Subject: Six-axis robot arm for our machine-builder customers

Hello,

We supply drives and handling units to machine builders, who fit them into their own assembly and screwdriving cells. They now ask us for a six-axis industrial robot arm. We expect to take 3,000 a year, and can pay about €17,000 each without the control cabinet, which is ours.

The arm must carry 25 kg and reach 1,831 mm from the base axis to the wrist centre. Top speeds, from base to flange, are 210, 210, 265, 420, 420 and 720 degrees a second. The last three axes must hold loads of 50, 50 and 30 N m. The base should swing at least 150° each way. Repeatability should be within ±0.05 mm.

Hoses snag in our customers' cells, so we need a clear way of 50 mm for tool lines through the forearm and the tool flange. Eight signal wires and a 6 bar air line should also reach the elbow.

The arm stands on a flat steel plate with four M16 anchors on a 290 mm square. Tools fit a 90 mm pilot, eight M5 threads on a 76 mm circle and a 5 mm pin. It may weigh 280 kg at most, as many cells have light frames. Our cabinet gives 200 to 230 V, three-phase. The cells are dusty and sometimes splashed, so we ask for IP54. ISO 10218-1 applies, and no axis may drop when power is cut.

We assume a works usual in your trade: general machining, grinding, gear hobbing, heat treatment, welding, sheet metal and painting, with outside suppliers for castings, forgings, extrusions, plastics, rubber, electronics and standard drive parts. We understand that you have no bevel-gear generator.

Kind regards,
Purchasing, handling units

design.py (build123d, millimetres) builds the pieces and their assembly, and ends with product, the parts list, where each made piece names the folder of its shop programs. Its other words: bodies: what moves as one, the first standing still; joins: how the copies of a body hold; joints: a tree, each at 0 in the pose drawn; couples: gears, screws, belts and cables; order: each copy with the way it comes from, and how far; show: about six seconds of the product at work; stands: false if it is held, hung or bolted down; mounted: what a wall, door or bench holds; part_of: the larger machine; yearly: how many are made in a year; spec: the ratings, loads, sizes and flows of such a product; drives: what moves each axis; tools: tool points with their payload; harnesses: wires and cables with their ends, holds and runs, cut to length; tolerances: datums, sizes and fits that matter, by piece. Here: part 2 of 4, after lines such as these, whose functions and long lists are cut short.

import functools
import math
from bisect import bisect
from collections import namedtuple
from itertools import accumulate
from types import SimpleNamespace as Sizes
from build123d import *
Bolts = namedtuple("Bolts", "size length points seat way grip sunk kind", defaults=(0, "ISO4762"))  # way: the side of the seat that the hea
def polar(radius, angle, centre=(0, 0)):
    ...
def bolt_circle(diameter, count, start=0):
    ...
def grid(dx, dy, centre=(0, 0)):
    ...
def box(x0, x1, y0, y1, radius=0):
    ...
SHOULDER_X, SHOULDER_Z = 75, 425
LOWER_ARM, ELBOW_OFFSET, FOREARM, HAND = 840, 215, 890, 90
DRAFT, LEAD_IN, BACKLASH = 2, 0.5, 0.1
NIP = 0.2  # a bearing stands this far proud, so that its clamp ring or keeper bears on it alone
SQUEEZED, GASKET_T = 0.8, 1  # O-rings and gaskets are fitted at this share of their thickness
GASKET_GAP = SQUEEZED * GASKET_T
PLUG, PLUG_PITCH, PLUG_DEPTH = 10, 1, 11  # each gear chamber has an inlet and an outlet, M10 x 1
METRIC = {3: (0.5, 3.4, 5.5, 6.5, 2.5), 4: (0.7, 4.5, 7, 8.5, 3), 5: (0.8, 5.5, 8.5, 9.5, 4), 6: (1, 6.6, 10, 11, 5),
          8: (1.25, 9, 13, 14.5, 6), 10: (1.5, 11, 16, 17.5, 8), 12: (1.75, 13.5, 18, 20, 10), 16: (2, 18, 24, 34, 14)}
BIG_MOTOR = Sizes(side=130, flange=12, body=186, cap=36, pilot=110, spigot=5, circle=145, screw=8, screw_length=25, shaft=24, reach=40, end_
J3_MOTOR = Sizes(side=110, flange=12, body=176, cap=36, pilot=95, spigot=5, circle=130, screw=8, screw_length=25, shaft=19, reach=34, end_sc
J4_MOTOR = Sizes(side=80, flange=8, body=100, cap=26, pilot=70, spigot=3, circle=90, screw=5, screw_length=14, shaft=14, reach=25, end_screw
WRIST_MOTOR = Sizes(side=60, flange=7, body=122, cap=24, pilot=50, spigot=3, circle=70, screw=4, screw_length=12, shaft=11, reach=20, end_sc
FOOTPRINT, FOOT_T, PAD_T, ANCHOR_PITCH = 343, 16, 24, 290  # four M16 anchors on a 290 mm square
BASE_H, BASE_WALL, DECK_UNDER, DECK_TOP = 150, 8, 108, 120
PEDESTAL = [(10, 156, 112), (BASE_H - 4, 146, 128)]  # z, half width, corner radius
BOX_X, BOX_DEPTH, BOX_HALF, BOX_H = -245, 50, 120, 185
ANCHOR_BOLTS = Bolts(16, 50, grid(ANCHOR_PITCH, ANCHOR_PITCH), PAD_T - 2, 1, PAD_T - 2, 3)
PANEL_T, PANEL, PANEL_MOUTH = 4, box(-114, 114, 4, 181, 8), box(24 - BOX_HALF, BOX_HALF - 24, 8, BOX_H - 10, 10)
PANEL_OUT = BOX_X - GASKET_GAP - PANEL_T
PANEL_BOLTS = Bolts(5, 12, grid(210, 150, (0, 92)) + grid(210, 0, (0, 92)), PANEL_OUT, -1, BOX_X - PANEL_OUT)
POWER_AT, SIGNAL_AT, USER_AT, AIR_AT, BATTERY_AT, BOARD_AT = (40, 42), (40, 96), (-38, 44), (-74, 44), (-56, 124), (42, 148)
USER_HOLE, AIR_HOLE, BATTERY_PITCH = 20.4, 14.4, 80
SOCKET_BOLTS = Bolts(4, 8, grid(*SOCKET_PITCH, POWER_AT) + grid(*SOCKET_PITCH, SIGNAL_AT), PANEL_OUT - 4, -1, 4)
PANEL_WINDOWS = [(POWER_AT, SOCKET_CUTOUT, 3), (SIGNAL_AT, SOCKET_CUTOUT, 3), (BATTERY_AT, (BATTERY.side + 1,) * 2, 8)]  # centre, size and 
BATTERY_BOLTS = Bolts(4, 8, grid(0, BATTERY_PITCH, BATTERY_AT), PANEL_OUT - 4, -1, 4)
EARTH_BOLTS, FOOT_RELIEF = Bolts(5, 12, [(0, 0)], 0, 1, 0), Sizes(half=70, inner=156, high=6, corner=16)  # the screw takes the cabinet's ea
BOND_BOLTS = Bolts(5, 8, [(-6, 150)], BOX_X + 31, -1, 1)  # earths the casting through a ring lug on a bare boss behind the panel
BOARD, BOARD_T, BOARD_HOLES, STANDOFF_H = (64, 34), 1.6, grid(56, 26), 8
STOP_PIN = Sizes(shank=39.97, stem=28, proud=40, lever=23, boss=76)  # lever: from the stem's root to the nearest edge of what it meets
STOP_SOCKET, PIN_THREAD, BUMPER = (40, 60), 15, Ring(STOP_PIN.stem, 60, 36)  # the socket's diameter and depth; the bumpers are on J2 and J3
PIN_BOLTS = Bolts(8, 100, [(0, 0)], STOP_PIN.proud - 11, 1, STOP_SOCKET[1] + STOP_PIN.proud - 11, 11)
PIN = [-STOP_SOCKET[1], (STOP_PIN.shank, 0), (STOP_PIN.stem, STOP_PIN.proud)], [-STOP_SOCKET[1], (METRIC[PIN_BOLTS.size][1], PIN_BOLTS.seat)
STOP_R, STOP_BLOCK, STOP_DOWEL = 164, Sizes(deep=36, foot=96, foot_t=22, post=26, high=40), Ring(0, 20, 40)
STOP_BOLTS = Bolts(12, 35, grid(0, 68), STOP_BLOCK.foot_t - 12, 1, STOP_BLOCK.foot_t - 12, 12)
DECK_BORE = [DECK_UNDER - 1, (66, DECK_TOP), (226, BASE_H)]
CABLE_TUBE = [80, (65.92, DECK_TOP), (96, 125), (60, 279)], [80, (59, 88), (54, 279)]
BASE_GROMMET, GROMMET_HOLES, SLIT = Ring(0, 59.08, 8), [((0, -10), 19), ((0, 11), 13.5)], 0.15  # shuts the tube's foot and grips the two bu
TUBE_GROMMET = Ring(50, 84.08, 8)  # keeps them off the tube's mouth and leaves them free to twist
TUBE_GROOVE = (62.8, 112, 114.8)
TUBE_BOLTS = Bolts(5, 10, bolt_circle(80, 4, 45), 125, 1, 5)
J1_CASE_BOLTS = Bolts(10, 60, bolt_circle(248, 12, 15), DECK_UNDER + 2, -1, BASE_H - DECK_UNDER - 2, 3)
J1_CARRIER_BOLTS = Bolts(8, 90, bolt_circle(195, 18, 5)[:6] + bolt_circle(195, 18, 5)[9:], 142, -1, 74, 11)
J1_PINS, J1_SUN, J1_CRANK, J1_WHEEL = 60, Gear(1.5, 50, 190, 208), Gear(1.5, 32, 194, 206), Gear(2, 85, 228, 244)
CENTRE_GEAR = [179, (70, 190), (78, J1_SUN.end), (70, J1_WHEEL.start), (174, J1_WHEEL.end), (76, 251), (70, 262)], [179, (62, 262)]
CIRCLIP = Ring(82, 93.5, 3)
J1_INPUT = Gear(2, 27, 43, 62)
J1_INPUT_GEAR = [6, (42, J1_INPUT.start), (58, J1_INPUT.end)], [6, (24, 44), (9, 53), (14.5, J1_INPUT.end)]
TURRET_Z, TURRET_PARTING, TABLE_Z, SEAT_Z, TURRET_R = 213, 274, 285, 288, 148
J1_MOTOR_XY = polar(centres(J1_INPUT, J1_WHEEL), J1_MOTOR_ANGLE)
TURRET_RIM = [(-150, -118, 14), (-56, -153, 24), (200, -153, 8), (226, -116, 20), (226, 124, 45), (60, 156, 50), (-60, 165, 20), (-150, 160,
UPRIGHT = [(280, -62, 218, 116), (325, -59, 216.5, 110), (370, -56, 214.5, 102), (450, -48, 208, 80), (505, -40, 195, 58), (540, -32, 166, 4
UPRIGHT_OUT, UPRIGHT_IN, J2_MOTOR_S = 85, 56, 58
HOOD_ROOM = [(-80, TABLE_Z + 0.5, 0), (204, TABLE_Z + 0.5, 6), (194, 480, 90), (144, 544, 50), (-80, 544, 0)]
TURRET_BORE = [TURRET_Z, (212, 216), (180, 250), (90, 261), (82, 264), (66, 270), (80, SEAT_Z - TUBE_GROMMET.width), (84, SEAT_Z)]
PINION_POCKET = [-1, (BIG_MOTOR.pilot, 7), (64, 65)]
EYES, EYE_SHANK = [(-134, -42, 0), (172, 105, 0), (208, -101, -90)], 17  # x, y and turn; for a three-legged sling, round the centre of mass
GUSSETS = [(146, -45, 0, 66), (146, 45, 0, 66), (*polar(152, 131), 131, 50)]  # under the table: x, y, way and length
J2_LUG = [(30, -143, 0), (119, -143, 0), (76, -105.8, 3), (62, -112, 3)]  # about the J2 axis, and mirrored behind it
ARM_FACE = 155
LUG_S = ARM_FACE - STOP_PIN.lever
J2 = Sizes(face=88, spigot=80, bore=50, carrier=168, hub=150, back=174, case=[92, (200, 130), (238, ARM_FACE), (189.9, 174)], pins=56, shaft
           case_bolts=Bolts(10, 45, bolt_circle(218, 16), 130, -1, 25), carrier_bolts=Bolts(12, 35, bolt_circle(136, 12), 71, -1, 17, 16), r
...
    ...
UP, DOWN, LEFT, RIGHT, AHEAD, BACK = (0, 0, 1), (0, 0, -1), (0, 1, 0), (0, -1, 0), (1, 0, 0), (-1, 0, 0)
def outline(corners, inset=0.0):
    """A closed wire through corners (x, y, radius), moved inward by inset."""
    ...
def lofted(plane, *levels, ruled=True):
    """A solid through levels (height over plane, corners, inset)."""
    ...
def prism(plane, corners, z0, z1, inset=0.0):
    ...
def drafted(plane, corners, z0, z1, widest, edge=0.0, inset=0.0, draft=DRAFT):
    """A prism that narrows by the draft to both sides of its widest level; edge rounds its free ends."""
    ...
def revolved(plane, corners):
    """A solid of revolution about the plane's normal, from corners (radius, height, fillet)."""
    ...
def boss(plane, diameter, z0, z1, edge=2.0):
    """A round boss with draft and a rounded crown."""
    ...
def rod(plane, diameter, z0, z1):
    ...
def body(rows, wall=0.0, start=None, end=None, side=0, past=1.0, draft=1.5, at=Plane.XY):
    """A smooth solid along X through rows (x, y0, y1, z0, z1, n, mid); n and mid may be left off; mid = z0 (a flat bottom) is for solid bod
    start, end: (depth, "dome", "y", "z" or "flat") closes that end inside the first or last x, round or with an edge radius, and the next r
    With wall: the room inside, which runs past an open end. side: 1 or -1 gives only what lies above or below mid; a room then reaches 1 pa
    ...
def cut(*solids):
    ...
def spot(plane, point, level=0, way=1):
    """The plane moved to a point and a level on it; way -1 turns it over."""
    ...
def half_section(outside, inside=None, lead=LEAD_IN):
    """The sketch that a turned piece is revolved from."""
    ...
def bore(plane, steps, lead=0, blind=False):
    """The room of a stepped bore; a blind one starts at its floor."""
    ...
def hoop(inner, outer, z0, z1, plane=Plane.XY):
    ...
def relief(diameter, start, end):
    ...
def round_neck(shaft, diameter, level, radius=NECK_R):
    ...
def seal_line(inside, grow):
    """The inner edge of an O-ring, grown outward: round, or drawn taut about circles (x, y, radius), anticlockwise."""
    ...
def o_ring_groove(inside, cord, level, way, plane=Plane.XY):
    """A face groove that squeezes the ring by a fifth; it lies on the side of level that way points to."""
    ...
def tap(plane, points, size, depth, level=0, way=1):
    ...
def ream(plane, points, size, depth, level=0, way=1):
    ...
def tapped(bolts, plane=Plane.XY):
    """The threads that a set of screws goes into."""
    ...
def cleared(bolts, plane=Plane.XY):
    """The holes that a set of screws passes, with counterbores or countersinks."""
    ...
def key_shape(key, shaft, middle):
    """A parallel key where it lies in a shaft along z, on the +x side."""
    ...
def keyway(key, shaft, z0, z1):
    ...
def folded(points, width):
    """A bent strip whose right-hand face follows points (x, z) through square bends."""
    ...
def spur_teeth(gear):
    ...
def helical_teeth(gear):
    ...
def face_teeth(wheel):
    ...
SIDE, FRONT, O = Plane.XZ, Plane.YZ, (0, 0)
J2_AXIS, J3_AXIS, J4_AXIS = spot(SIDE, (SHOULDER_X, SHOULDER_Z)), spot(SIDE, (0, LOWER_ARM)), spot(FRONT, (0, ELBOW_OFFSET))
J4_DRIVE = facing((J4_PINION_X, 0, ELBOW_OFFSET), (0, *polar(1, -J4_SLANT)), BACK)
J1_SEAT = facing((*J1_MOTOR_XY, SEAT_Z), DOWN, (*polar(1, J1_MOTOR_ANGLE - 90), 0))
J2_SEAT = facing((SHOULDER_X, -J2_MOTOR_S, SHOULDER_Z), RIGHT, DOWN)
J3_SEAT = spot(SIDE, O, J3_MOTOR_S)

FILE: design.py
J4_SEAT = facing((*J4_MOTOR_XY, J4_MOTOR_U), DOWN)
CARRIER_SEATS = [facing((x, y, CARRIER_BOLTS.seat), UP, LEFT if y > 0 else (x, 0, 0)) for x, y in CARRIER_BOLTS.points]
WRIST_SEATS = [spot(FRONT, yz, FOREARM_FRONT) for yz in MOTOR_YZ]
PINION_AXES = [spot(FRONT, yz, 0, -1) for yz in SHAFT_YZ]
J4_RING_PLANE, J5_RING_PLANE, CROWN_PLANE = spot(FRONT, O, J4_PINION_X, -1), facing((0, -J5_PINION_S, 0), RIGHT, BACK), facing((0, 0, 0), BACK, RIGHT)
STOP_SEAT, EARTH_SEAT = spot(Plane.XY, (STOP_R, 0), BASE_H), facing((BOX_X + 23, -BOX_HALF, 55), (0, *polar(1, 180 - DRAFT)))
HOOD_SEAT, GUARD_BACK = facing((SHOULDER_X, -66, UPRIGHT[-1][0]), UP), FRONT.offset(-83)
EYE_SEATS, WAY_SEAT = [facing((x, y, SEAT_Z), UP, (*polar(1, turn), 0)) for x, y, turn in EYES], facing(CABLE_WAY, UP)
BOARD_SEAT = spot(FRONT, BOARD_AT, PANEL_OUT + STANDOFF_H)
HAT_SEATS = [facing((x, -ARM_PAD_S, z), (math.cos(math.radians(a)), 0, math.sin(math.radians(a))), (math.sin(math.radians(a)), 0, -math.cos(math.radians(a)))) for x, z, a in ARM_PADS]
BASE_POST, TURRET_POSTS = facing((-92, 16, DECK_UNDER), DOWN, LEFT), [facing((x, y, SEAT_Z), UP, (*polar(1, turn), 0)) for x, y, turn in ((-128, -102, -12), (14, 116, 0))]
ELBOW_POSTS = [facing((200, -CHEEK_OUT - 2, 28), RIGHT, SIDE.from_local_coords(polar(1, 118))), facing((224, -J3_MOTOR_S, 42), LEFT, BACK)]
COVER_SEAT = facing((BRIDGE_X, -COVER_S, 0), (*polar(1, -90 - COVER_SLANT), 0), (*polar(1, -COVER_SLANT), 0))
FOREARM_POST, USER_SEAT = Plane((470, -MOTOR_FLOOR - 2, 0), COVER_SEAT.x_dir, COVER_SEAT.z_dir), facing((USER_BRACKET.x, -J3_MOTOR_S, USER_BRACKET.z), LEFT, UP)
USER_FACE, ELBOW_USER_AT, ELBOW_AIR_AT = spot(Plane.XY, O, USER_BRACKET.reach), (-36, 16), (-36, -17)
PLUG_SEAT = facing((SHEET_T, 20, 52), AHEAD, UP)
SHOULDER_POST = facing(spot(SIDE, SHOULDER_PAD.post, SHOULDER_PAD.level).origin, RIGHT, SIDE.from_local_coords(polar(1, SHOULDER_PAD.turn)))
POST_BOLTS, CLIP_BOLTS = Bolts(4, 10, TIE_POST.holes, SHEET_T, 1, SHEET_T), Bolts(6, 12, [O], CLIP.tab, 1, CLIP.tab)
POST_CLIP, HAT_CLIP = facing((0, 0, TIE_POST.clip_at), BACK, UP), facing((0, HAT.clip_at, HAT.high), UP, RIGHT)
HAT_BOLTS, USER_BOLTS = Bolts(6, 12, grid(ARM_PAD_PITCH, 0), SHEET_T, 1, SHEET_T), Bolts(6, 12, grid(0, 44, (20, 0)), SHEET_T, 1, SHEET_T)
HAT_HALF = [(HAT.crown / 2 - SHEET_T, HAT.high - SHEET_T), (HAT.crown / 2 - SHEET_T, 0), (HAT.long / 2, 0)]
HAT_STRIP = [(-x, z) for x, z in HAT_HALF[::-1]] + HAT_HALF, HAT.wide, [(Plane.XY, p, METRIC[6][1]) for p in HAT_BOLTS.points] + [(HAT_CLIP, O, METRIC[6][1])]  # bent strips: path, width and holes
POST_STRIP = [(0, TIE_POST.high), O, (TIE_POST.foot, 0)], TIE_POST.wide, [(Plane.XY, p, METRIC[4][1]) for p in TIE_POST.holes] + [(FRONT, (0, TIE_POST.eye_at), TIE_POST.eye), (POST_CLIP, O, METRIC[6][1])]
USER_STRIP = ([(x, USER_BRACKET.reach - SHEET_T) for x in (-USER_BRACKET.face, 0)] + [O, (USER_BRACKET.foot, 0)], USER_BRACKET.wide,
              [(Plane.XY, p, METRIC[6][1]) for p in USER_BOLTS.points] + [(USER_FACE, ELBOW_USER_AT, USER_HOLE), (USER_FACE, ELBOW_AIR_AT, AIR_HOLE)])
J1_PIN, ARM_PINS = facing((-STOP_R, 0, TURRET_Z), DOWN), [spot(SIDE, xz, ARM_FACE, -1) for xz in STOP_XZ]
GREASE_PLUG = Bolts(PLUG, 8, [O], 0, 1, 0, kind="plug")
DRAIN_PLUG = Bolts(PLUG, 8, [O], -1.2, 1, 0, 1.2, "taper plug")
TURRET_PLUG, ELBOW_PLUG, LID_PLUG = facing((18, 80, SEAT_Z), UP), facing(J4_DRIVE.from_local_coords((0, 126.7, 30)), tuple(J4_DRIVE.y_dir)), spot(SIDE, (56, 0), CASE_OUT + LID_T - 1)
ARM_PLUGS = [spot(SIDE, (0, z), floor) for z, _, floor in ARM_DIMPLES]
BASE_DRAIN, ELBOW_DRAIN, WRIST_DRAIN = facing((0, -148, 125), RIGHT), facing((J4_PINION_X, 70, 73), DOWN), facing((-178, -92, -73.8), DOWN)
ARM_DRAINS = [facing((x, -OUTLET_S, level + z), (x, 0, z), LEFT) for level, radius, angle in ARM_OUTLETS for x, z in [polar(radius, angle)]]
BODY_PLUG, BODY_DRAIN = facing((*BODY_BOSS, 0), LEFT), facing((-BODY_LUG / 2 - 0.5, -59, 0), BACK)  # grease crosses the crown wheel and its pinion from one to the other


def seen_from(frame, plane):
    """A link's work plane in the coordinates of a piece that lies on frame."""
    return Plane(frame.location.inverse() * plane.location)


def motor_bolts(motor):
    return Bolts(motor.screw, motor.screw_length, bolt_circle(motor.circle, 4, 45), -motor.flange, -1, motor.flange)


def plug_hole(plane, depth):
    cut(bore(plane, [-depth, (PLUG - PLUG_PITCH, -PLUG_DEPTH), (PLUG, 1)]))


def pin_socket(plane):
    diameter, depth = STOP_SOCKET
    cut(bore(plane, [-depth, (diameter, 0)], LEAD_IN, blind=True))
    tap(plane, [O], PIN_BOLTS.size, PIN_THREAD, -depth)


# ---- Castings: the body as poured, with its machining stock, and the room that the cores leave in it
STOCK = 3


@functools.cache
def base_body():
    half = FOOTPRINT / 2
    with BuildPart() as base:
        add(drafted(Plane.XY, box(-half, half, -half, half, 26), -STOCK, FOOT_T, -STOCK, edge=4))
        pedestal = lofted(Plane.XY, *[(z, box(-w, w, -w, w, r)) for z, w, r in PEDESTAL])
        add(pedestal.fillet(5, pedestal.edges().group_by(Axis.Z)[-1]))
        add(boss(Plane.XY, 274, BASE_H - 10, BASE_H + STOCK, 0))
        add([boss(spot(Plane.XY, p), 44, 10, PAD_T) for p in ANCHOR_BOLTS.points])
        add(drafted(Plane.XY, box(BOX_X + 20, -60, 14 - BOX_HALF, BOX_HALF - 14, 10), -STOCK, BASE_H - 16, -STOCK, edge=6))
        add(drafted(Plane.XY, [(x, y, r * (x > BOX_X)) for x, y, r in box(BOX_X - 9, BOX_X + BOX_DEPTH + 5, -BOX_HALF - 2, BOX_HALF + 2, 14)], -STOCK, BOX_H, -STOCK))
        add(drafted(Plane.XY, box(104, STOP_R + 25, -57, 57, 12), -STOCK, BASE_H + STOCK, -STOCK))  # rib under the J1 stop
    return base.part


@functools.cache
def base_room():
    with BuildPart() as room:
        add(lofted(Plane.XY, (-STOCK, box(-156, 156, -156, 156, 112), BASE_WALL), (DECK_UNDER, box(-149, 149, -149, 149, 123), BASE_WALL)))
        add(prism(FRONT, box(26 - BOX_HALF, BOX_HALF - 26, 9, DECK_UNDER - 4, 10), BOX_X, -100))
        add(prism(FRONT, box(27 - BOX_HALF, BOX_HALF - 27, 20, BASE_H - 25, 10), BOX_X, -150))
        add(prism(FRONT, PANEL_MOUTH, BOX_X - 12, BOX_X + BOX_DEPTH - 10))
        cut(boss(spot(FRONT, *BOND_BOLTS.points, BOND_BOLTS.seat + BOND_BOLTS.grip, -1), 22, -10, 0))
        add(boss(facing((0, 0, BASE_H + STOCK), DOWN), DECK_BORE[2][0] - 2 * STOCK - 3, 0, BASE_H - DECK_TOP, 3))
    return room.part


@functools.cache
def turret_body():
    def level(z, rear, front, left):
        right = (z - TABLE_Z) * math.tan(math.radians(1.2)) - UPRIGHT_OUT
        return z, [(rear, right, 8), (front - 26, right, 8), (front, right + 34, 24), (front - 6, left, 30), (rear, left, 8)]

    under, over = facing((0, 0, TURRET_PARTING), DOWN), Plane.XY.offset(TURRET_PARTING)
    drop = TURRET_PARTING - TURRET_Z + STOCK
    with BuildPart() as turret:
        add(revolved(over, [(0, -drop), (TURRET_R, -drop), (TURRET_R + 2.5, 0), (TURRET_R + 2, TABLE_Z - TURRET_PARTING - 1, 4), (0, TABLE_Z - TURRET_PARTING - 1)]))
        cut(revolved(under, [(116, 8, 5), (TURRET_R - 10, 8, 5), (TURRET_R - 7, drop), (112, drop)]))
        add(boss(spot(under, (J1_MOTOR_XY[0], -J1_MOTOR_XY[1])), 100, 0, drop, 0))
        add(revolved(spot(over, (-STOP_R, 0)), [(0, -drop), (32, -drop), (34, 0), (33.6, 9, 3), (0, 9)]))
        add([boss(spot(seat, O, TURRET_PARTING - SEAT_Z, -1), 28, 0, 24) for seat in EYE_SEATS])
        for x, y, angle, length in GUSSETS:
            add(lofted(facing((x, y, 0), UP, (*polar(1, angle), 0)), (TURRET_Z + 12, box(-8, -2, -5, 5, 2)), (TURRET_PARTING - 4, box(-10, length, -7, 7, 2))))
        add(drafted(Plane.XY, TURRET_RIM, TURRET_PARTING - 6, TABLE_Z, TURRET_PARTING, edge=3))
        add(lofted(Plane.XY, *[level(*row) for row in UPRIGHT], ruled=False))
        cut(boss(spot(Plane.XY, J1_MOTOR_XY, 570, -1), 196, 0, 50, 0))  # the J1 motor lifts out past the roof
        for lug in (J2_LUG, [(-x, z, r) for x, z, r in J2_LUG[::-1]]):
            add(prism(J2_AXIS, lug, 70, LUG_S + 2) & drafted(Plane.XY, box(-70, 220, -LUG_S, -60), TABLE_Z - 4, TABLE_Z + 50, TABLE_Z - 4))
        add(drafted(Plane.XY, [(70, -150, 6), (194, -150, 6), (194, -92, 6), (112, -92, 0), (70, -127, 0)], TURRET_PARTING - 26, TURRET_PARTING, TURRET_PARTING))  # under the front lug
        pad = SHOULDER_PAD
        in_skirt = [(x, -math.sqrt((TURRET_R - 5) ** 2 - x ** 2), 0) for x in (pad.front, pad.rear)]
        add(drafted(Plane.XY, [(x, -pad.level - STOCK, 4) for x in (pad.rear, pad.front)] + in_skirt, pad.low, pad.high, TURRET_PARTING))
        right = J2.face + STOCK  # the reducer's pad runs down to the table, to draw
        add(lofted(SIDE, (70, box(SHOULDER_X - 104, SHOULDER_X + 104, TABLE_Z - 4, SHOULDER_Z + 100)[:2] + box(SHOULDER_X - 97, SHOULDER_X + 97, TABLE_Z - 4, SHOULDER_Z + 100, 96)[2:]),
                   (right + 6, box(SHOULDER_X - 104, SHOULDER_X + 104, TABLE_Z - 4, SHOULDER_Z + 100)[:2] + box(SHOULDER_X - 97, SHOULDER_X + 97, TABLE_Z - 4, SHOULDER_Z + 100, 96)[2:]))
            & prism(FRONT, [(-right - 5.5, TABLE_Z - 6, 0), (-60, TABLE_Z - 6, 0), (-60, SHOULDER_Z + 105, 0), (-right, SHOULDER_Z + 105, 0)], -100, 300))
    return turret.part


@functools.cache
def turret_pads():
    """Seats on the table for the J1 motor, the tube's seal, a plug and the tie posts, and those of the eye bolts."""
    top, half = SEAT_Z + STOCK, BIG_MOTOR.side / 2 + 1
    with BuildPart() as pads:
        add(drafted(facing((*J1_MOTOR_XY, 0), UP, J1_SEAT.x_dir), box(-half, half, -half, half, 8), TABLE_Z - 4, top, TABLE_Z - 4))
        add([boss(spot(Plane.XY, p), d, TABLE_Z - 4, top, 0) for p, d in ((O, 100), (tuple(TURRET_PLUG.origin)[:2], 22))])
        add([boss(seat, 26, -7, STOCK, 0) for seat in EYE_SEATS])
        add([drafted(seat, POST_PAD, -6, STOCK, -6) for seat in TURRET_POSTS])
    return pads.part


@functools.cache
def turret_room():
    return prism(SIDE, HOOD_ROOM, -190, UPRIGHT_IN) - turret_pads()


@functools.cache
def lower_arm_body():
    with BuildPart() as arm:
        add(body(ARM_ROWS, start=(128, "dome"), end=(88, "dome"), draft=DRAFT, at=facing((0, 0, 0), LEFT, UP)))
        for xz, diameter in ((O, J2.case[2][0] - 2), ((0, LOWER_ARM), J3.case[2][0] - 1), *[(xz, STOP_PIN.boss) for xz in STOP_XZ]):
            add(boss(spot(SIDE, xz, 0, -1), diameter, ARM_PARTING - 2, STOCK - ARM_FACE, 0))
        for seat in HAT_SEATS:
            pads = Plane(seat.origin - Vector(0, seat.origin.Y, 0), seat.x_dir, RIGHT)
            add([drafted(pads, box(x - 12, x + 12, -26, STOCK + 2, 5), -ARM_PARTING - 6, ARM_PAD_S + 14, -ARM_PARTING, edge=2.5) for x, _ in HAT_BOLTS.points])
        for seat in ARM_DRAINS:
            add(drafted(Plane(seat.origin - Vector(0, seat.origin.Y, 0), seat.z_dir, RIGHT), box(-14, 0.2, -12, 12, 3), OUTLET_S - 12, OUTLET_S + 12, 0.5 - ARM_PARTING, edge=1))
        add([boss(spot(SIDE, xz, ARM_BOSS_S, -1), 22, -18, 0) for xz in ARM_BOSSES])
    return arm.part


@functools.cache
def lower_arm_room():
    with BuildPart() as room:
        add(body(ARM_ROOM, start=(96, "dome"), end=(60, "dome"), draft=DRAFT, at=facing((0, 0, 0), LEFT, UP)))
        for joint, axis, (_, dimple, floor) in zip((J2, J3), (SIDE, J3_AXIS), ARM_DIMPLES):  # each hub, with a pillar for its grease way
            rim, back = joint.case[2][0] / 2, joint.room[-1][1] + 9
            cut(revolved(axis, [(0, ARM_FACE), (rim, ARM_FACE), (rim, 186, 10), (joint.room[-1][0] / 2 + 6, back, 10), (12, back, 5), (12, floor - 9, 5), (dimple / 2 + 5, floor - 9, 6), (dimple / 2 + 16, floor + 20), (0, floor + 20)]))
        cut(*[revolved(spot(SIDE, xz), [(0, ARM_FACE), (35, ARM_FACE), (32, 218, 10), (14, 234, 10), (12, 285), (0, 285)]) for xz in STOP_XZ])  # a pillar ties each stop pin to both walls
        add([boss(spot(SIDE, xz, 200, -1), CORE_HOLE_D, 0, 70, 0) for xz in CORE_HOLES])
    return room.part


def index_pad(plane, near, far, high):
    return drafted(plane, box(*sorted((near, far)), -14, 14, 3), -high, 12 - high, 12 - high, edge=1)


@functools.cache
def elbow_body():
    with BuildPart() as elbow:
        rear, front = BARREL_REAR - STOCK, BARREL_FRONT + STOCK
        add(revolved(J4_AXIS, [(0, rear - 5), (BARREL_R, rear), (BARREL_R, 208, 90), (BARREL_NOSE_R - 1, front), (0, front + 4)]))
        add(lofted(Plane.XY, (PAD_Z - 45, box(BARREL_REAR + 1, 262, -74, 74, 6)), (PAD_Z + STOCK, box(BARREL_REAR + 2, 212, -42, 42, 6))))
        add(drafted(SIDE, CHEEK, -GUARD_Y, CHEEK_OUT, 0))
        add(drafted(J4_DRIVE, LUG, 8, LUG_U + STOCK, 8, inset=-3, draft=1.3))
        add(lofted(SIDE, (-94, box(140, 272, 74, 150, 12)), (0, box(136, 276, 70.5, 150, 12))))
        add(boss(SIDE, J3.case[1][0] - 4, CHEEK_OUT - 2, J3.face + STOCK, 0))
        add(drafted(SIDE, J3_LUG, CHEEK_OUT - 2, LUG_S, CHEEK_OUT - 2, edge=2))
        add([drafted(SIDE, pad, CHEEK_OUT - 2, CHEEK_BOSS_S, CHEEK_OUT - 2, edge=1.5) for pad in CHEEK_BOSSES])
        add([drafted(SIDE, box(x - 11, x + 11, SHELF_Z - 10, RIB_Z, 4), -10, 74, 0) for x in SHELF_RIBS])
        add(index_pad(spot(SIDE, (0, ELBOW_OFFSET)), BARREL_FRONT + 2, *INDEX_PADS[0]))
        add(drafted(ELBOW_POSTS[0], POST_PAD, -4, STOCK, -4))
    return elbow.part


@functools.cache
def elbow_room():
    with BuildPart() as room:
        add(prism(J4_DRIVE, box(-54, 54, -68, 108, 12), 40, LUG_U - 22))  # the lug and the cheek's root are cored out round the barrel
        cut(rod(spot(J4_DRIVE, J4_SHAFT_XY), WHEEL_RECESS + 18, RECESS_U - 10, LUG_U), rod(spot(J4_DRIVE, J4_MOTOR_XY), 52, RECESS_U - 10, LUG_U))
        cut(rod(J4_AXIS, 228, 226, 300))
        add(prism(SIDE, box(152, 250, 50, 140, 12), -28, CHEEK_THIN - 1) - rod(J4_AXIS, 230, 100, 300))
        cut(rod(J4_AXIS, 252, 100, 184))
        add(prism(SIDE, CHEEK_ROOM, -GUARD_Y - 2, CHEEK_IN))
        add(prism(SIDE, CHEEK_POCKET, CHEEK_IN - 1, CHEEK_THIN))
        add(prism(facing((0, 0, 0), DOWN, LEFT), GUARD_WINDOW, 60, 130))
        add(prism(FRONT, REAR_WINDOW, -100, -60))
        add(rod(spot(SIDE, CABLE_PORT), CABLE_PORT_D, CHEEK_IN, CHEEK_OUT))
        add(rod(WAY_SEAT, WAY_GROMMET.outside, -40, 60))
        add(bore(J4_AXIS, [BARREL_REAR - 30, *[(d - 2 * STOCK, x - STOCK) for d, x in BARREL_BORE[1:-1]], (BARREL_BORE[-1][0] - 2 * STOCK, BARREL_FRONT + 30)]))
        add(rod(spot(J4_DRIVE, J4_SHAFT_XY), WHEEL_RECESS - 2 * STOCK, RECESS_U + STOCK, LUG_U + 30))
    return room.part


@functools.cache
def carrier_body():
    return lofted(Plane.XY, (LUG_U - STOCK, LUG), (CARRIER_RIM, LUG, 0.8), (CARRIER_TOP + 2, CARRIER_CROWN))


@functools.cache
def carrier_room():
    with BuildPart() as room:
        add(revolved(spot(Plane.XY, J4_SHAFT_XY), [(30, LUG_U - STOCK - 1), (46, LUG_U - STOCK - 1), (43, CARRIER_TOP - 11, 5), (32, CARRIER_TOP - 11, 5)]))  # round the bearings' boss
        cut(drafted(Plane.XY, box(-70, 70, -40, 16), LUG_U - 10, CARRIER_TOP, CARRIER_TOP))
        add(drafted(spot(Plane.XY, J4_MOTOR_XY), MOTOR_POCKET, J4_MOTOR_U + 2, CARRIER_TOP + 4, CARRIER_TOP + 4, inset=1.5))
    return room.part


@functools.cache
def forearm_body():
    def section(half, right):
        edge = half + 2.5 - (TUBE_Y - right) * math.tan(math.radians(DRAFT))
        return [(TUBE_Y, -half - 2.5, 73), (TUBE_Y, half + 2.5, 73), (right, edge, SIDE_R), (right, -edge, SIDE_R)]

    ends = {FOREARM_REAR: -STOCK, FOREARM_FRONT: STOCK}
    with BuildPart() as forearm:
        add(lofted(FRONT, *[(x + ends.get(x, 0), section(half, right)) for x, half, right in FOREARM_SECTIONS]))
        cut(drafted(COVER_SEAT, box(-400, -STOCK, -100, 100), 2, 80, 2, draft=-COVER_SLANT - DRAFT))
        cut(prism(Plane.XY, SCOOP, -100, 100))
        cut(drafted(SIDE, box(SCOOP_X - 2, WRIST_JOINT + 60, -68, 68, 24), -100, -WEB_Y, -100, edge=14))
        add([boss(spot(SIDE, xz, WEB_BOSS_S, -1), 20, -7, 0) for xz in WEB_BOSSES])
        add(index_pad(SIDE, FOREARM_REAR - 2, *INDEX_PADS[1]))
    return forearm.part


@functools.cache
def forearm_room():
    with BuildPart() as room:
        add(revolved(FRONT, [(0, FOREARM_REAR - 40), (42, FOREARM_REAR - 40), (42, FOREARM_REAR + 26, 6), (66, FOREARM_REAR + 26, 10), (66, PIPE_SEAT[0], 10), (0, PIPE_SEAT[0])]))
        add(prism(SIDE, MOTOR_ROOM, MOTOR_FLOOR, SIDE_S + 10))
        add(lofted(FRONT, (FOREARM_REAR + 26, box(-86, -20, -60, 60, 12)), (461, box(-100, -20, -60, 60, 12))))
        add(prism(FRONT, MOTOR_WAY, BRIDGE_X - 40, FOREARM_FRONT + 40))
        cut(drafted(FOREARM_POST, POST_PAD, -8, 2, -8))
    return room.part


def case_outline(inset=0):
    """The round gear case with its three ears."""
    corners = [(-EAR_ANGLE, 29, 10), (0, 26, CASE_R), (EAR_ANGLE, 29, 10), (118, 34, CASE_R), (180, 28, 10), (242, 34, CASE_R)]  # angle, half the turn, radius
    return [(*polar((CASE_R - inset) / math.cos(math.radians(half)), angle), radius - inset) for angle, half, radius in corners]


@functools.cache
def wrist_housing_body():
    def neck(x, inner, outer, half):
        return x, [(inner, 2 - half, 9), (inner, half - 2, 9), (-116, half, 20), (outer, half - 20, 14), (outer, 20 - half, 14), (-116, -half, 20)]

    with BuildPart() as housing:
        add(prism(FRONT, WRIST_FACE, WRIST_REAR - STOCK, WRIST_REAR + WRIST_FLANGE))
        add(lofted(FRONT, *[neck(*row) for row in WRIST_NECK]))
        add(drafted(SIDE, case_outline(), CASE_IN - 2, CASE_OUT + 2, CASE_PARTING))
    return housing.part


@functools.cache
def wrist_housing_room():
    with BuildPart() as room:
        add(bore(SIDE, [CASE_IN - 30, *[(d - 2 * STOCK, s + STOCK) for d, s in CASE_BORE[1:-1]], (CASE_BORE[-1][0] - 2 * STOCK, CASE_OUT + 30)]))
        add(drafted(SIDE, box(-140, -84, -50, 50, 16), 40, 92, 40, edge=8))
    return room.part


@functools.cache
def wrist_body_body():
    with BuildPart() as wrist:
        add(revolved(FRONT, [(0, BODY_REAR - 4), (46, BODY_REAR - 2), (BODY_WAIST_R, 8, 8), (BODY_WAIST_R, 42, 8), (BODY_R, 51, 3), (BODY_R, BODY_FRONT + 2), (0, BODY_FRONT + 5)]))
        add(revolved(SIDE, [(0, 34), (BODY_LUG / 2 + 1.5, 34, 5), (BODY_LUG / 2, BODY_S + 2), (0, BODY_S + 4)]))
        add(boss(BODY_PLUG, 22, -10, 1))
    return wrist.part


@functools.cache
def wrist_body_room():
    return bore(FRONT, [BODY_REAR - 30, (62, 11 + STOCK), (104, BODY_FRONT + 30)])

# ---- Made pieces: base and J1
def make_base():
    with BuildPart() as base:
        add(base_body())
        cut(base_room())
        cut(rod(Plane.XY, 700, -10, 0), rod(FRONT, 600, BOX_X - 20, BOX_X), prism(Plane.XY, box(-150, 200, -150, 150), BASE_H, BASE_H + 10))
        cut(*[prism(Plane.XY.rotated((0, 0, turn)), box(-FOOT_RELIEF.half, FOOT_RELIEF.half, FOOT_RELIEF.inner, FOOTPRINT, FOOT_RELIEF.corner), 0, FOOT_RELIEF.high) for turn in (0, 180)])
        cut(bore(Plane.XY, DECK_BORE, LEAD_IN))
        cleared(ANCHOR_BOLTS)
        cleared(J1_CASE_BOLTS)
        tapped(TUBE_BOLTS)
        tapped(EARTH_BOLTS, EARTH_SEAT)
        tapped(BOND_BOLTS, FRONT)
        plug_hole(BASE_DRAIN, 38)
        tapped(STOP_BOLTS, STOP_SEAT)
        ream(STOP_SEAT, [O], STOP_DOWEL.outside, STOP_DOWEL.width / 2)
        tapped(PANEL_BOLTS, FRONT)
        tapped(POST_BOLTS, BASE_POST)
    return base.part


def panel_holes():
    """Centres and diameters of the panel's round holes."""
    standoffs = [(BOARD_AT[0] + y, BOARD_AT[1] + z) for y, z in BOARD_HOLES]
    groups = [(PANEL_BOLTS.points, METRIC[5][1]), (SOCKET_BOLTS.points + BATTERY_BOLTS.points, 4), (standoffs, 4.2), ([USER_AT], USER_HOLE), ([AIR_AT], AIR_HOLE)]
    return [(point, d) for points, d in groups for point in points]


def make_connector_panel():
    with BuildPart() as panel:
        with BuildSketch():
            add(Face(outline(PANEL)))
            for point, size, corner in PANEL_WINDOWS:
                with Locations(point):
                    RectangleRounded(*size, corner, mode=Mode.SUBTRACT)
            for point, diameter in panel_holes():
                with Locations(point):
                    Circle(diameter / 2, mode=Mode.SUBTRACT)
        extrude(amount=PANEL_T)
    return panel.part


def gasket(outside, inside, bolts):
    with BuildPart() as sheet:
        with BuildSketch():
            add(Face(outside, [inside]))
            with Locations(*bolts.points):
                Circle(METRIC[bolts.size][1] / 2, mode=Mode.SUBTRACT)
        extrude(amount=GASKET_T)
    return sheet.part


def make_panel_gasket():
    return gasket(outline(PANEL), outline(PANEL_MOUTH), PANEL_BOLTS)


def make_backup_board():
    with BuildPart() as board:
        with BuildSketch():
            Rectangle(*BOARD)
            with Locations(*BOARD_HOLES):
                Circle(1.6, mode=Mode.SUBTRACT)
        extrude(amount=BOARD_T)
    return board.part


def make_stop_block():
    size = STOP_BLOCK
    with BuildPart() as block:
        with BuildSketch():
            Rectangle(size.deep, size.foot)
        extrude(amount=size.foot_t)
        with BuildSketch():
            Rectangle(size.deep, size.post)
        extrude(amount=size.high)
        cleared(STOP_BOLTS)
        ream(Plane.XY, [O], STOP_DOWEL.outside + 0.02, STOP_DOWEL.width / 2 + 1, way=-1)
    return block.part


def turned_piece(outside, inside=None, *bolts, groove=None):
    """A turned ring or tube, with the holes of its screws and an O-ring's groove."""
    with BuildPart() as piece:
        revolve(half_section(outside, inside), Axis.Z)
        for screws_through in bolts:
            cleared(screws_through)
        if groove:
            relief(*groove)
    return piece.part


def make_stop_pin():
    with BuildPart() as pin:
        revolve(half_section(*PIN), Axis.Z)
        round_neck(pin, STOP_PIN.stem, 0)
    return pin.part


def make_stop_bumper():
    with BuildPart() as bumper:
        with BuildSketch():
            Circle(BUMPER.outside / 2)
            Circle(BUMPER.bore / 2, mode=Mode.SUBTRACT)
        extrude(amount=BUMPER.width)
    return bumper.part


def make_cable_tube():
    return turned_piece(*CABLE_TUBE, TUBE_BOLTS, groove=TUBE_GROOVE)


def slit_grommet(size, holes):
    """A rubber disc, slit from each hole to its rim."""
    with BuildPart() as grommet:
        with BuildSketch():
            Circle(size.outside / 2)
            for (x, y), diameter in holes:
                with Locations((x, y)):
                    Circle(diameter / 2, mode=Mode.SUBTRACT)
                    Rectangle(SLIT, size.outside, align=(Align.CENTER, Align.MIN if y > 0 else Align.MAX), mode=Mode.SUBTRACT)
        extrude(amount=size.width)
    return grommet.part


def make_base_grommet():
    return slit_grommet(BASE_GROMMET, GROMMET_HOLES)


def make_tube_grommet():
    return slit_grommet(TUBE_GROMMET, [(O, TUBE_GROMMET.bore)])


def make_centre_gear():
    with BuildPart() as gear:
        revolve(half_section(*CENTRE_GEAR), Axis.Z)
        spur_teeth(J1_SUN)
        spur_teeth(J1_WHEEL)
    return gear.part


def input_gear(steps, teeth, motor):
    """A pinion with a keyed hub that sits on a motor's shaft."""
    with BuildPart() as gear:
        revolve(half_section(*steps), Axis.Z)
        spur_teeth(teeth)
        keyway(motor.key, motor.shaft, steps[0][0], motor.reach - 1)
    return gear.part


def make_j1_input_gear():
    return input_gear(J1_INPUT_GEAR, J1_INPUT, BIG_MOTOR)


def make_turret():
    with BuildPart() as turret:
        add(turret_body())
        add(turret_pads())
        cut(turret_room())
        cut(rod(Plane.XY, 500, TURRET_Z - 5, TURRET_Z))
        cut(turret_pads() & rod(Plane.XY, 600, SEAT_Z, SEAT_Z + 10))
        cut(bore(Plane.XY, TURRET_BORE, LEAD_IN), bore(J1_SEAT, PINION_POCKET))
        cut(rod(J2_AXIS, 212, J2.face, J2.face + 20), rod(J2_AXIS, 184, UPRIGHT_IN - 2, J2_MOTOR_S))
        cut(bore(J2_AXIS, [J2_MOTOR_S, (BIG_MOTOR.pilot, J2_MOTOR_S + 6), (J2.spigot, J2.face)], LEAD_IN))
        tapped(J1_CARRIER_BOLTS)
        cleared(J2.carrier_bolts, J2_AXIS)
        for seat in (J1_SEAT, J2_SEAT):
            tapped(motor_bolts(BIG_MOTOR), seat)
        pin_socket(J1_PIN)
        cut(rod(SHOULDER_POST, 120, 0, 2 * STOCK))
        tapped(BLANKING_BOLTS, HOOD_SEAT)
        for seat in (*TURRET_POSTS, SHOULDER_POST):
            tapped(POST_BOLTS, seat)
        for seat in EYE_SEATS:
            tap(seat, [O], 10, EYE_SHANK + 3)
        plug_hole(TURRET_PLUG, 40)
    return turret.part


# ---- Made pieces: lower arm, J2 and J3
def make_j2_input_gear():
    return input_gear(J2_INPUT_GEAR, J2.sun, BIG_MOTOR)


def make_j3_input_gear():
    return input_gear(J3_INPUT_GEAR, J3.sun, J3_MOTOR)


def make_pressure_ring():
    with BuildPart() as ring:
        with BuildSketch():
            Circle(PRESSURE_RING.outside / 2)
            Circle(PRESSURE_RING.bore / 2, mode=Mode.SUBTRACT)
            with Locations(*J3.carrier_bolts.points):
                Circle(METRIC[J3.carrier_bolts.size][1] / 2, mode=Mode.SUBTRACT)
        extrude(amount=PRESSURE_RING.width)
    return ring.part


def make_lower_arm():
    with BuildPart() as arm:
        add(lower_arm_body())
        cut(lower_arm_room())
        cut(rod(spot(SIDE, (0, LOWER_ARM / 2)), 1400, ARM_FACE - 10, ARM_FACE))
        for joint, axis in ((J2, SIDE), (J3, J3_AXIS)):
            cut(bore(axis, joint.room, LEAD_IN))
            tapped(joint.case_bolts, axis)
        for seat in HAT_SEATS:
            cut(prism(seat, box(-60, 60, -50, 50), 0, 10))
            tapped(HAT_BOLTS, seat)
        for seat in ARM_PINS:
            pin_socket(seat)
        tap(SIDE, ARM_BOSSES, 6, 12, ARM_BOSS_S, -1)
        for seat, (_, diameter, _) in zip(ARM_PLUGS, ARM_DIMPLES):
            cut(rod(seat, diameter, 0, 30))
            plug_hole(seat, 64)
        for seat in ARM_DRAINS:
            plug_hole(seat, 48)
        cut(*[rod(spot(SIDE, xz), CORE_CAP.outside, ARM_FACE, -ARM_PARTING) for xz in CORE_HOLES])
    return arm.part


def sheet_piece(points, width, holes):
    """A bent bracket with round holes (plane, point, diameter)."""
    with BuildPart() as bracket:
        add(folded(points, width))
        cut(*[rod(spot(plane, point), diameter, -SHEET_T, SHEET_T) for plane, point, diameter in holes])
    return bracket.part


def make_conduit_bracket():
    return sheet_piece(*HAT_STRIP)


def make_tie_post():
    return sheet_piece(*POST_STRIP)


def make_user_bracket():
    with BuildPart() as bracket:
        add(sheet_piece(*USER_STRIP))
        tapped(PLUG_BOLTS, PLUG_SEAT)
    return bracket.part


def plug_clamp_outline():
    """A bar with a pocket for each pair of plugs."""
    half, corners = PLUG_CLAMP.long / 2, []
    for _, at, wide, high, corner in INLINE_PLUGS.values():
        corners += [(at - wide / 2, 0, 0), (at - wide / 2, high - NIP, corner), (at + wide / 2, high - NIP, corner), (at + wide / 2, 0, 0)]
    return [(-half, 0, 0), *corners, (half, 0, 0), (half, PLUG_CLAMP.high, 2), (-half, PLUG_CLAMP.high, 2)]


def make_plug_clamp():
    with BuildPart() as clamp:
        with BuildSketch(SIDE):
            add(Face(outline(plug_clamp_outline())))
        extrude(amount=PLUG_CLAMP.wide / 2, both=True)
        cleared(PLUG_BOLTS)
    return clamp.part


# ---- Made pieces: elbow and J4
def make_elbow_housing():
    with BuildPart() as elbow:
        add(elbow_body())
        cut(elbow_room())
        cut(rod(J4_AXIS, 2 * BARREL_R + 6, BARREL_REAR - 12, BARREL_REAR), rod(J4_AXIS, 2 * BARREL_NOSE_R + 6, BARREL_FRONT, BARREL_FRONT + 30))
        cut(prism(Plane.XY, box(100, 240, -60, 60), PAD_Z, PAD_Z + 10), prism(J4_DRIVE, LUG, LUG_U, LUG_U + 10, -2), rod(SIDE, 150, J3.face, J3.face + 10))
        cut(*[prism(SIDE, seat, CHEEK_IN - 1, J3_MOTOR_S) for seat in CHEEK_SEATS])
        cut(prism(ELBOW_POSTS[0], POST_FACE, 0, 10))
        cut(bore(J4_AXIS, BARREL_BORE, LEAD_IN), bore(SIDE, J3_BORE, LEAD_IN))
        cut(bore(spot(J4_DRIVE, J4_SHAFT_XY), [80, (40, RECESS_U), (WHEEL_RECESS, LUG_U)]), rod(spot(J4_DRIVE, J4_MOTOR_XY), INPUT_WAY, RECESS_U - 11, LUG_U))
        cleared(J3.carrier_bolts, SIDE)
        ream(SIDE, J3_DOWELS, J3_DOWEL.outside, J3_DOWEL_DEPTH, J3.face)
        tap(SIDE, CHEEK_HOLES, 5, 8, CHEEK_BOSS_S)
        tapped(motor_bolts(J3_MOTOR), J3_SEAT)
        for bolts in (J4_CLAMP_BOLTS, NOSE_BOLTS, PARTITION_BOLTS, REAR_BOLTS):
            tapped(bolts, J4_AXIS)
        tapped(CARRIER_BOLTS, J4_DRIVE)
        ream(J4_DRIVE, CARRIER_DOWELS, 6, 9, LUG_U)
        for seat in ELBOW_POSTS:
            tapped(POST_BOLTS, seat)
        tapped(USER_BOLTS, USER_SEAT)
        tap(Plane.XY, PAD_HOLES, 6, 10, PAD_Z)
        tap(Plane.XY, SHELF_HOLES, 6, THROUGH_TAP, RIB_Z)
        tap(GUARD_BACK, GUARD_HOLES, 5, THROUGH_TAP - 3, way=-1)
        o_ring_groove(*NOSE_SEAL, J4_AXIS)
        for seat in (ELBOW_PLUG, ELBOW_DRAIN):
            plug_hole(seat, 40)
    return elbow.part


def make_j4_carrier():
    with BuildPart() as carrier:
        add(carrier_body())
        cut(carrier_room())
        cut(rod(Plane.XY, 400, LUG_U - 10, LUG_U), rod(Plane.XY, 400, CARRIER_TOP, CARRIER_TOP + 10))
        cut(prism(spot(Plane.XY, J4_MOTOR_XY), MOTOR_POCKET, J4_MOTOR_U, CARRIER_TOP + 1))
        cut(bore(spot(Plane.XY, J4_SHAFT_XY), CARRIER_BORE, LEAD_IN), bore(spot(Plane.XY, J4_MOTOR_XY), [LUG_U, (INPUT_WAY, J4_MOTOR_U - 4), (J4_MOTOR.pilot, J4_MOTOR_U)], LEAD_IN))
        cut(*[prism(seat, CARRIER_NOTCH, 0, 60) for seat in CARRIER_SEATS])
        cleared(CARRIER_BOLTS)
        tapped(motor_bolts(J4_MOTOR), J4_SEAT)
        ream(Plane.XY, CARRIER_DOWELS, 6.02, 8, LUG_U, -1)
        o_ring_groove(*CARRIER_SEAL)
    return carrier.part


def make_j4_input_gear():
    return input_gear(J4_INPUT_GEAR, J4_INPUT, J4_MOTOR)


def make_j4_pinion_shaft():
    with BuildPart() as shaft:
        revolve(half_section(J4_SHAFT), Axis.Z)
        round_neck(shaft, *J4_SHAFT[1])
        relief(*J4_RELIEF)
        spur_teeth(J4_WHEEL)
        helical_teeth(J4_PINION)
    return shaft.part


def face_gear(steps, teeth, plane, *bolts):
    """A ring gear with the holes of its screws."""
    with BuildPart() as gear:
        revolve(half_section(*steps), Axis.Z)
        face_teeth(teeth)
        for screws_through in bolts:
            cleared(screws_through, plane)
    return gear.part


def make_j4_ring_gear():
    return face_gear(J4_RING_GEAR, J4_RING, seen_from(J4_RING_PLANE, FRONT), J4_GEAR_BOLTS, FOREARM_BOLTS)


def make_j4_spindle():
    with BuildPart() as spindle:
        revolve(half_section(*SPINDLE), Axis.Z)
        (wide, long), rear, radius = SPINDLE_FLARE, SPINDLE[0][0], SPINDLE_BORE / 2
        cut(revolved(Plane.XY, [(0, rear), (radius + wide, rear), (radius, rear + long), (0, rear + long)]))
        tapped(J4_GEAR_BOLTS)
        cleared(FOREARM_BOLTS)
    return spindle.part


def make_j4_clamp_ring():
    return turned_piece(*J4_CLAMP, J4_CLAMP_BOLTS)


def make_j4_seal_ring():
    return turned_piece(*NOSE_RING, NOSE_BOLTS)


def make_j4_partition():
    with BuildPart() as partition:
        add(turned_piece(*PARTITION, PARTITION_BOLTS, groove=PARTITION_GROOVE))
        tapped(GUARD_BOLTS)
    return partition.part


def make_wire_guard():
    (start, (outside, end)), (_, (throat, _)) = WIRE_GUARD
    with BuildPart() as guard:
        add(hoop(throat, outside, start, end))
        chamfer(guard.edges().filter_by(GeomType.CIRCLE).filter_by(lambda edge: edge.radius > throat / 2 + 1 or edge.arc_center.Z > start + 1), LEAD_IN)
        round_neck(guard, throat, start, GUARD_R)
        cleared(GUARD_BOLTS)
    return guard.part


def make_rear_cover():
    with BuildPart() as cover:
        with BuildSketch():
            add(Face(outline(REAR_COVER)))
            Circle(REAR_COVER_HOLE / 2, mode=Mode.SUBTRACT)
            with Locations(*REAR_BOLTS.points):
                Circle(METRIC[REAR_BOLTS.size][1] / 2, mode=Mode.SUBTRACT)
            with Locations(*LINER_BOLTS.points):
                Circle(LINER_BOLTS.size / 2, mode=Mode.SUBTRACT)
        extrude(amount=REAR_COVER_T)
    return cover.part


def make_rear_gasket():
    return gasket(Wire.make_circle(BARREL_R), Wire.make_circle(BARREL_BORE[1][0] / 2), REAR_BOLTS)


def make_bore_liner():
    with BuildPart() as liner:
        add(turned_piece(*LINER, LINER_BOLTS))
        cut(rod(Plane.XY, *LINER_GROOVE))
    return liner.part


def make_guide_pipe():
    return turned_piece(*GUIDE_PIPE)


# ---- Made pieces: forearm and wrist
def make_forearm():
    with BuildPart() as forearm:
        add(forearm_body())
        cut(forearm_room())
        cut(rod(FRONT, 400, FOREARM_REAR - 10, FOREARM_REAR), rod(FRONT, 400, FOREARM_FRONT, FOREARM_FRONT + 10), prism(COVER_SEAT, box(-400, 0, -100, 100), 0, 80))
        cut(bore(FRONT, FOREARM_BORE, LEAD_IN), bore(FRONT, PIPE_SEAT, LEAD_IN))
        tapped(FOREARM_BOLTS, FRONT)
        tapped(WRIST_BOLTS, FRONT)
        tapped(BRIDGE_BOLTS, FRONT)
        ream(FRONT, WRIST_DOWELS, 6.02, 10, FOREARM_FRONT)
        for seal in FOREARM_SEALS:
            o_ring_groove(*seal, FRONT)
        tapped(COVER_BOLTS, COVER_SEAT)
        cut(prism(FOREARM_POST, POST_FACE, 0, 5))
        tapped(POST_BOLTS, FOREARM_POST)
        tap(SIDE, WEB_BOSSES, 5, 8, WEB_BOSS_S, -1)
        tap(SIDE, [INDEX_HOLE], 5, 8, -INDEX_PADS[1][1], -1)
    return forearm.part


def cover_body(wall=0.0):
    """The forearm cover's outside, or with a wall its inside, on its seat: a tub with a rim all round; each screw sits in a notch."""
    crown = seen_from(COVER_SEAT, SIDE.offset(SIDE_S - wall))
    with BuildPart() as cover:
        loft([Plane.XY.offset(GASKET_GAP) * Face(outline(COVER_RIM, wall)), crown * Face(outline(COVER_CROWN, wall))], ruled=True)
        fillet(cover.faces().sort_by(Axis(O, crown.z_dir))[-1].edges().sort_by(Axis.X)[:-1], SIDE_R - wall)
        for x, y in COVER_BOLTS.points:
            notch = box(x - 5, x + 5, *sorted((y - math.copysign(5, y), 1.4 * y)), 4.9)
            cut(drafted(Plane.XY, notch, COVER_BOLTS.seat - 2 * wall, 60, COVER_BOLTS.seat - 2 * wall, inset=-wall, draft=-DRAFT))
    return cover.part


def creases(solid):
    """The edges along which two faces meet at an angle."""
    sides = {edge: [face.normal_at(edge @ 0.5) for face in solid.faces() if edge in face.edges()] for edge in solid.edges()}
    return [edge for edge, normals in sides.items() if normals[0].get_angle(normals[-1]) > 8]


def make_forearm_cover():
    room = cover_body(COVER_WALL).solid()
    with BuildPart() as cover:
        add(cover_body())
        cut(room.fillet(COVER_FILLET, [edge for edge in creases(room) if (edge @ 0.5).Z > GASKET_GAP + 0.01]))
        cleared(COVER_BOLTS)
    return cover.part


def make_cover_gasket():
    return gasket(outline(COVER_RIM), outline(COVER_MOUTH), COVER_BOLTS)


def make_motor_plate():
    with BuildPart() as plate:
        with BuildSketch(Plane.XY.offset(FOREARM_FRONT)):
            add(Face(outline(WRIST_FACE)))
            with Locations(*WRIST_BOLTS.points, *BRIDGE_BOLTS.points):
                Circle(METRIC[WRIST_BOLTS.size][1] / 2, mode=Mode.SUBTRACT)
            with Locations(*WRIST_DOWELS):
                Circle(3.01, mode=Mode.SUBTRACT)
        extrude(amount=WRIST_JOINT - FOREARM_FRONT)
        for yz in MOTOR_YZ:
            cut(bore(spot(Plane.XY, yz), [FOREARM_FRONT, (WRIST_MOTOR.pilot, WRIST_JOINT)], LEAD_IN))
            tapped(motor_bolts(WRIST_MOTOR), spot(Plane.XY, yz, FOREARM_FRONT))
        cleared(PLATE_BOLTS)
        o_ring_groove(*PLATE_SEAL)
    return plate.part

def make_wrist_housing():
    joint = FRONT.offset(-FOREARM)
    with BuildPart() as housing:
        add(wrist_housing_body())
        cut(wrist_housing_room())
        cut(rod(FRONT, 500, WRIST_REAR - 10, WRIST_REAR), rod(SIDE, LID_RECESS, CASE_OUT, SIDE_S + 10), rod(SIDE, HAND_RECESS, CASE_IN - 10, CASE_IN))
        cut(prism(FRONT, box(-56, -30, -80, 80), WRIST_BOLTS.seat - FOREARM, WRIST_REAR + 28), *[rod(spot(joint, yz, BRIDGE_BOLTS.seat), SCALLOP, 0, 12) for yz in SCALLOPS])
        cut(bore(SIDE, CASE_BORE, LEAD_IN), prism(FRONT, SPUR_ROOM, WRIST_REAR, SPUR_FLOOR), *[bore(axis, PINION_BORE, LEAD_IN) for axis in PINION_AXES])
        cut(*[Solid.make_cone(PINION_WAY / 2, OUTER_SEAT / 2, SHOULDER_SINK, axis.offset(PINION_BEARING_X[0] - SHOULDER_SINK)) for axis in PINION_AXES])
        cleared(WRIST_BOLTS, joint)
        cleared(BRIDGE_BOLTS, joint)
        tapped(PLATE_BOLTS, joint)
        ream(FRONT, WRIST_DOWELS, 6, 8, WRIST_REAR, -1)
        tapped(KEEPER_BOLTS, FRONT)
        tapped(J5_CLAMP_BOLTS, SIDE)
        tapped(LID_BOLTS, SIDE)
        o_ring_groove(*LID_SEAL, SIDE)
        plug_hole(WRIST_DRAIN, 32)
    return housing.part


def make_wrist_lid():
    with BuildPart() as lid:
        with BuildSketch(SIDE.offset(CASE_OUT)):
            add(Face(outline(case_outline(1))))
        extrude(amount=LID_T)
        chamfer(lid.edges().group_by(Axis.Y)[0], LID_BEVEL)
        cleared(LID_BOLTS, SIDE)
        cut(rod(LID_PLUG, 16, 0, 2), rod(LID_PLUG, GREASE_PLUG.size, -LID_T, 0))
    return lid.part


def make_wrist_input_gear():
    return input_gear(WRIST_INPUT_GEAR, WRIST_INPUT, WRIST_MOTOR)


def make_spur_wheel():
    with BuildPart() as wheel:
        revolve(half_section(*SPUR_WHEEL), Axis.Z)
        spur_teeth(WRIST_WHEEL)
        keyway(PINION_KEY, WHEEL_BORE, 0, SPUR_WHEEL[1][1][1])
    return wheel.part


def pinion_shaft(teeth):
    with BuildPart() as shaft:
        revolve(half_section([teeth.end - 2 * LEAD_IN, *PINION_NECKS[teeth], *PINION_SHANK]), Axis.Z)
        round_neck(shaft, *PINION_NECKS[teeth][0])
        relief(*PINION_RELIEF)
        helical_teeth(teeth)
        cut(key_shape(PINION_KEY, WHEEL_BORE, PINION_KEY_AT))
    return shaft.part


def make_j5_pinion_shaft():
    return pinion_shaft(J5_PINION)


def make_j6_pinion_shaft():
    return pinion_shaft(J6_PINION)


def make_pinion_spacer():
    return turned_piece(*PINION_SPACER)


def make_cup_spacer():
    return turned_piece(*CUP_SPACER)


def make_cross_spacer():
    return turned_piece(*CROSS_SPACER)


def make_bearing_keeper():
    with BuildPart() as keeper:
        with BuildSketch():
            add(Face(outline(KEEPER)))
            for point, diameter in KEEPER_HOLES:
                with Locations(point):
                    Circle(diameter / 2, mode=Mode.SUBTRACT)
        extrude(amount=KEEPER_T)
        cleared(KEEPER_BOLTS._replace(seat=0))
    return keeper.part


def make_j5_ring_gear():
    return face_gear(J5_RING_GEAR, J5_RING, seen_from(J5_RING_PLANE, SIDE), J5_HUB_BOLTS)


def make_j5_clamp_ring():
    return turned_piece(*J5_CLAMP, J5_CLAMP_BOLTS)


def make_j5_seal_sleeve():
    return turned_piece(*J5_SLEEVE)


def make_j6_ring_gear():
    with BuildPart() as gear:
        revolve(half_section(*J6_RING_GEAR), Axis.Z)
        cut(hoop(*J6_RECESS, 0))
        face_teeth(J6_RING)
        keyway(CROSS_KEY, CROSS_BEARING.bore, J6_RING_GEAR[0][0], J6_HUB_END)
    return gear.part


def make_cross_shaft():
    with BuildPart() as shaft:
        revolve(half_section(CROSS_SHAFT), Axis.Z)
        relief(*CROSS_RELIEF)
        spur_teeth(CROSS_PINION)
        cut(key_shape(CROSS_KEY, CROSS_BEARING.bore, CROSS_KEY_AT))
    return shaft.part


def make_wrist_body():
    with BuildPart() as wrist:
        add(wrist_body_body())
        cut(wrist_body_room())
        cut(rod(FRONT, 160, BODY_FRONT, BODY_FRONT + 10), rod(FRONT, BODY_BORE[1][0] + 2, -60, BODY_REAR), rod(SIDE, 120, BODY_S, BODY_S + 10))
        cut(bore(FRONT, BODY_BORE, LEAD_IN), bore(SIDE, BODY_POCKET, LEAD_IN, blind=True), rod(BODY_PLUG, 16, 0, 2))
        plug_hole(BODY_PLUG, 14)
        plug_hole(BODY_DRAIN, 32)
        tapped(J5_HUB_BOLTS, SIDE)
        tapped(RETAINER_BOLTS, FRONT)
        o_ring_groove(*SLEEVE_SEAL, SIDE)
        o_ring_groove(*RETAINER_SEAL, FRONT)
    return wrist.part


def make_crown_wheel():
    with BuildPart() as wheel:
        revolve(half_section(*CROWN_WHEEL), Axis.Z)
        cut(hoop(*CROWN_RECESS, 0))
        relief(*CROWN_GROOVE)
        face_teeth(CROWN)
        tapped(FLANGE_BOLTS, seen_from(CROWN_PLANE, FRONT))
    return wheel.part


def make_tool_flange():
    with BuildPart() as flange:
        revolve(half_section(*FLANGE), Axis.Z)
        relief(*FLANGE_GROOVE)
        cleared(FLANGE_BOLTS)
        tapped(TOOL_BOLTS)
        ream(Plane.XY, [TOOL_PIN], 5, 6, HAND)
    return flange.part


def make_j6_retainer():
    return turned_piece(*J6_RETAINER, RETAINER_BOLTS)


# ---- Bought pieces
@functools.cache
def make_screw(kind, size, length):
    pitch, _, head, _, key = METRIC[size]
    r = size / 2
    crown = {"ISO4762": [(r, 0), (head / 2, 0), (head / 2, size, size / 10), (0, size)], "ISO10642": [(r, -0.62 * size), (1.12 * size, 0), (0, 0)], "plug": [(r, 0), (r + 2, 0), (r + 2, 4, 0.5), (0, 4)], "taper plug": [(r, 0), (0, 0)]}[kind]
    with BuildPart() as screw:
        add(revolved(Plane.XY, [(0, -length), (r - pitch / 2, -length), (r, pitch / 2 - length), *crown]))
        with BuildSketch(Plane.XY.offset(crown[-1][1])):
            RegularPolygon({"ISO4762": key, "ISO10642": {4: 2.5, 5: 3}.get(size)}.get(kind, 5) / 2, 6, major_radius=False)
        extrude(amount=-size / 2, mode=Mode.SUBTRACT)
    return screw.part


@functools.cache
def make_o_ring(inside, cord):
    with BuildPart() as ring:
        Torus((inside + cord) / 2, cord / 2)
    return ring.part


def make_laid_o_ring(circles, cord):
    """A round O-ring as it lies in a groove that isn't round."""
    path = seal_line(circles, cord / 2)
    with BuildPart() as ring:
        with BuildSketch(Plane(path @ 0, UP, path % 0)):
            Circle(cord / 2)
        sweep(path=path)
    return ring.part


def seated_o_ring(inside, cord, level, way):
    return Pos(0, 0, level + way * SQUEEZED * cord / 2) * (make_laid_o_ring if isinstance(inside, list) else make_o_ring)(inside, cord)


@functools.cache
def make_bearing_ring(size, outer):
    """One ring of a bearing; the balls or rollers are a ridge on the inner ring that runs in the outer one's track"""
    cup = size.cup or size.width
    pitch, middle, start = (size.bore + size.outside) / 4, size.width - cup / 2, size.width - cup
    ridge, gap = min(0.14 * (size.outside - size.bore), 0.3 * cup), 0.08 * (size.outside - size.bore)
    with BuildPart() as ring:
        if outer:
            track = [(pitch + gap, size.width), (pitch + gap, middle + ridge - gap + 0.05), (pitch + ridge + 0.05, middle), (pitch + gap, middle - ridge + gap - 0.05), (pitch + gap, start)]
            add(revolved(Plane.XY, [*track, (size.outside / 2, start, 0.6), (size.outside / 2, size.width, 0.6)]))
        else:
            row = [(pitch - gap, 0), (pitch - gap, middle - ridge), (pitch, middle - ridge), (pitch + ridge, middle), (pitch, middle + ridge), (pitch - gap, middle + ridge), (pitch - gap, size.width)]
            add(revolved(Plane.XY, [(size.bore / 2, 0, 0.6), *row, (size.bore / 2, size.width, 0.6)]))
    return ring.part


@functools.cache
def make_shaft_seal(size):
    """The air side lies on z = 0."""
    r, big, w = size.bore / 2, size.outside / 2, size.width
    with BuildPart() as seal:
        add(revolved(Plane.XY, [(r + 1.5, 0), (big, 0, 0.6), (big, w, 0.6), (big - 2, w), (big - 2, 2), (r + 3.5, 2), (r + 3, 0.85 * w), (r + 1, 0.85 * w), (r, 0.7 * w), (r, 0.6 * w), (r + 1.5, 0.3 * w)]))
    return seal.part


def make_ring(size):
    """A shim, a sealing cap or a dowel."""
    with BuildPart() as ring:
        revolve(half_section([0, (size.outside, size.width)], size.bore and [0, (size.bore, size.width)]), Axis.Z)
    return ring.part


def make_diamond_pin():
    """A round shank, and a head that is relieved to two lands, which look along y."""
    flank = math.sqrt(DIAMOND.head**2 - DIAMOND.land**2) / 2
    tip = flank * DIAMOND.waist / (DIAMOND.waist - DIAMOND.land)
    with BuildPart() as pin:
        revolve(half_section([0, (J3_DOWEL.outside, J3_DOWEL_DEPTH), (DIAMOND.head, J3_DOWEL.width)]), Axis.Z)
        with BuildSketch(Plane.XY.offset(J3_DOWEL_DEPTH)):
            Circle(J3_DOWEL.outside)
            Polygon((DIAMOND.waist / 2, 0), (0, tip), (-DIAMOND.waist / 2, 0), (0, -tip), mode=Mode.SUBTRACT)
        extrude(amount=J3_DOWEL.width - J3_DOWEL_DEPTH, mode=Mode.SUBTRACT)
    return pin.part


def make_circlip():
    with BuildPart() as clip:
        add(hoop(CIRCLIP.bore, CIRCLIP.outside, 0, CIRCLIP.width))
        cut(prism(Plane.XY, box(0, CIRCLIP.outside, -8, 8), 0, CIRCLIP.width))
    return clip.part


def make_lock_nut(size):
    with BuildPart() as nut:
        with BuildSketch():
            Circle(size.outside / 2)
            Circle(size.bore / 2, mode=Mode.SUBTRACT)
            with PolarLocations(size.outside / 2, 4):
                Rectangle(4, 3, mode=Mode.SUBTRACT)
        extrude(amount=size.width)
    return nut.part
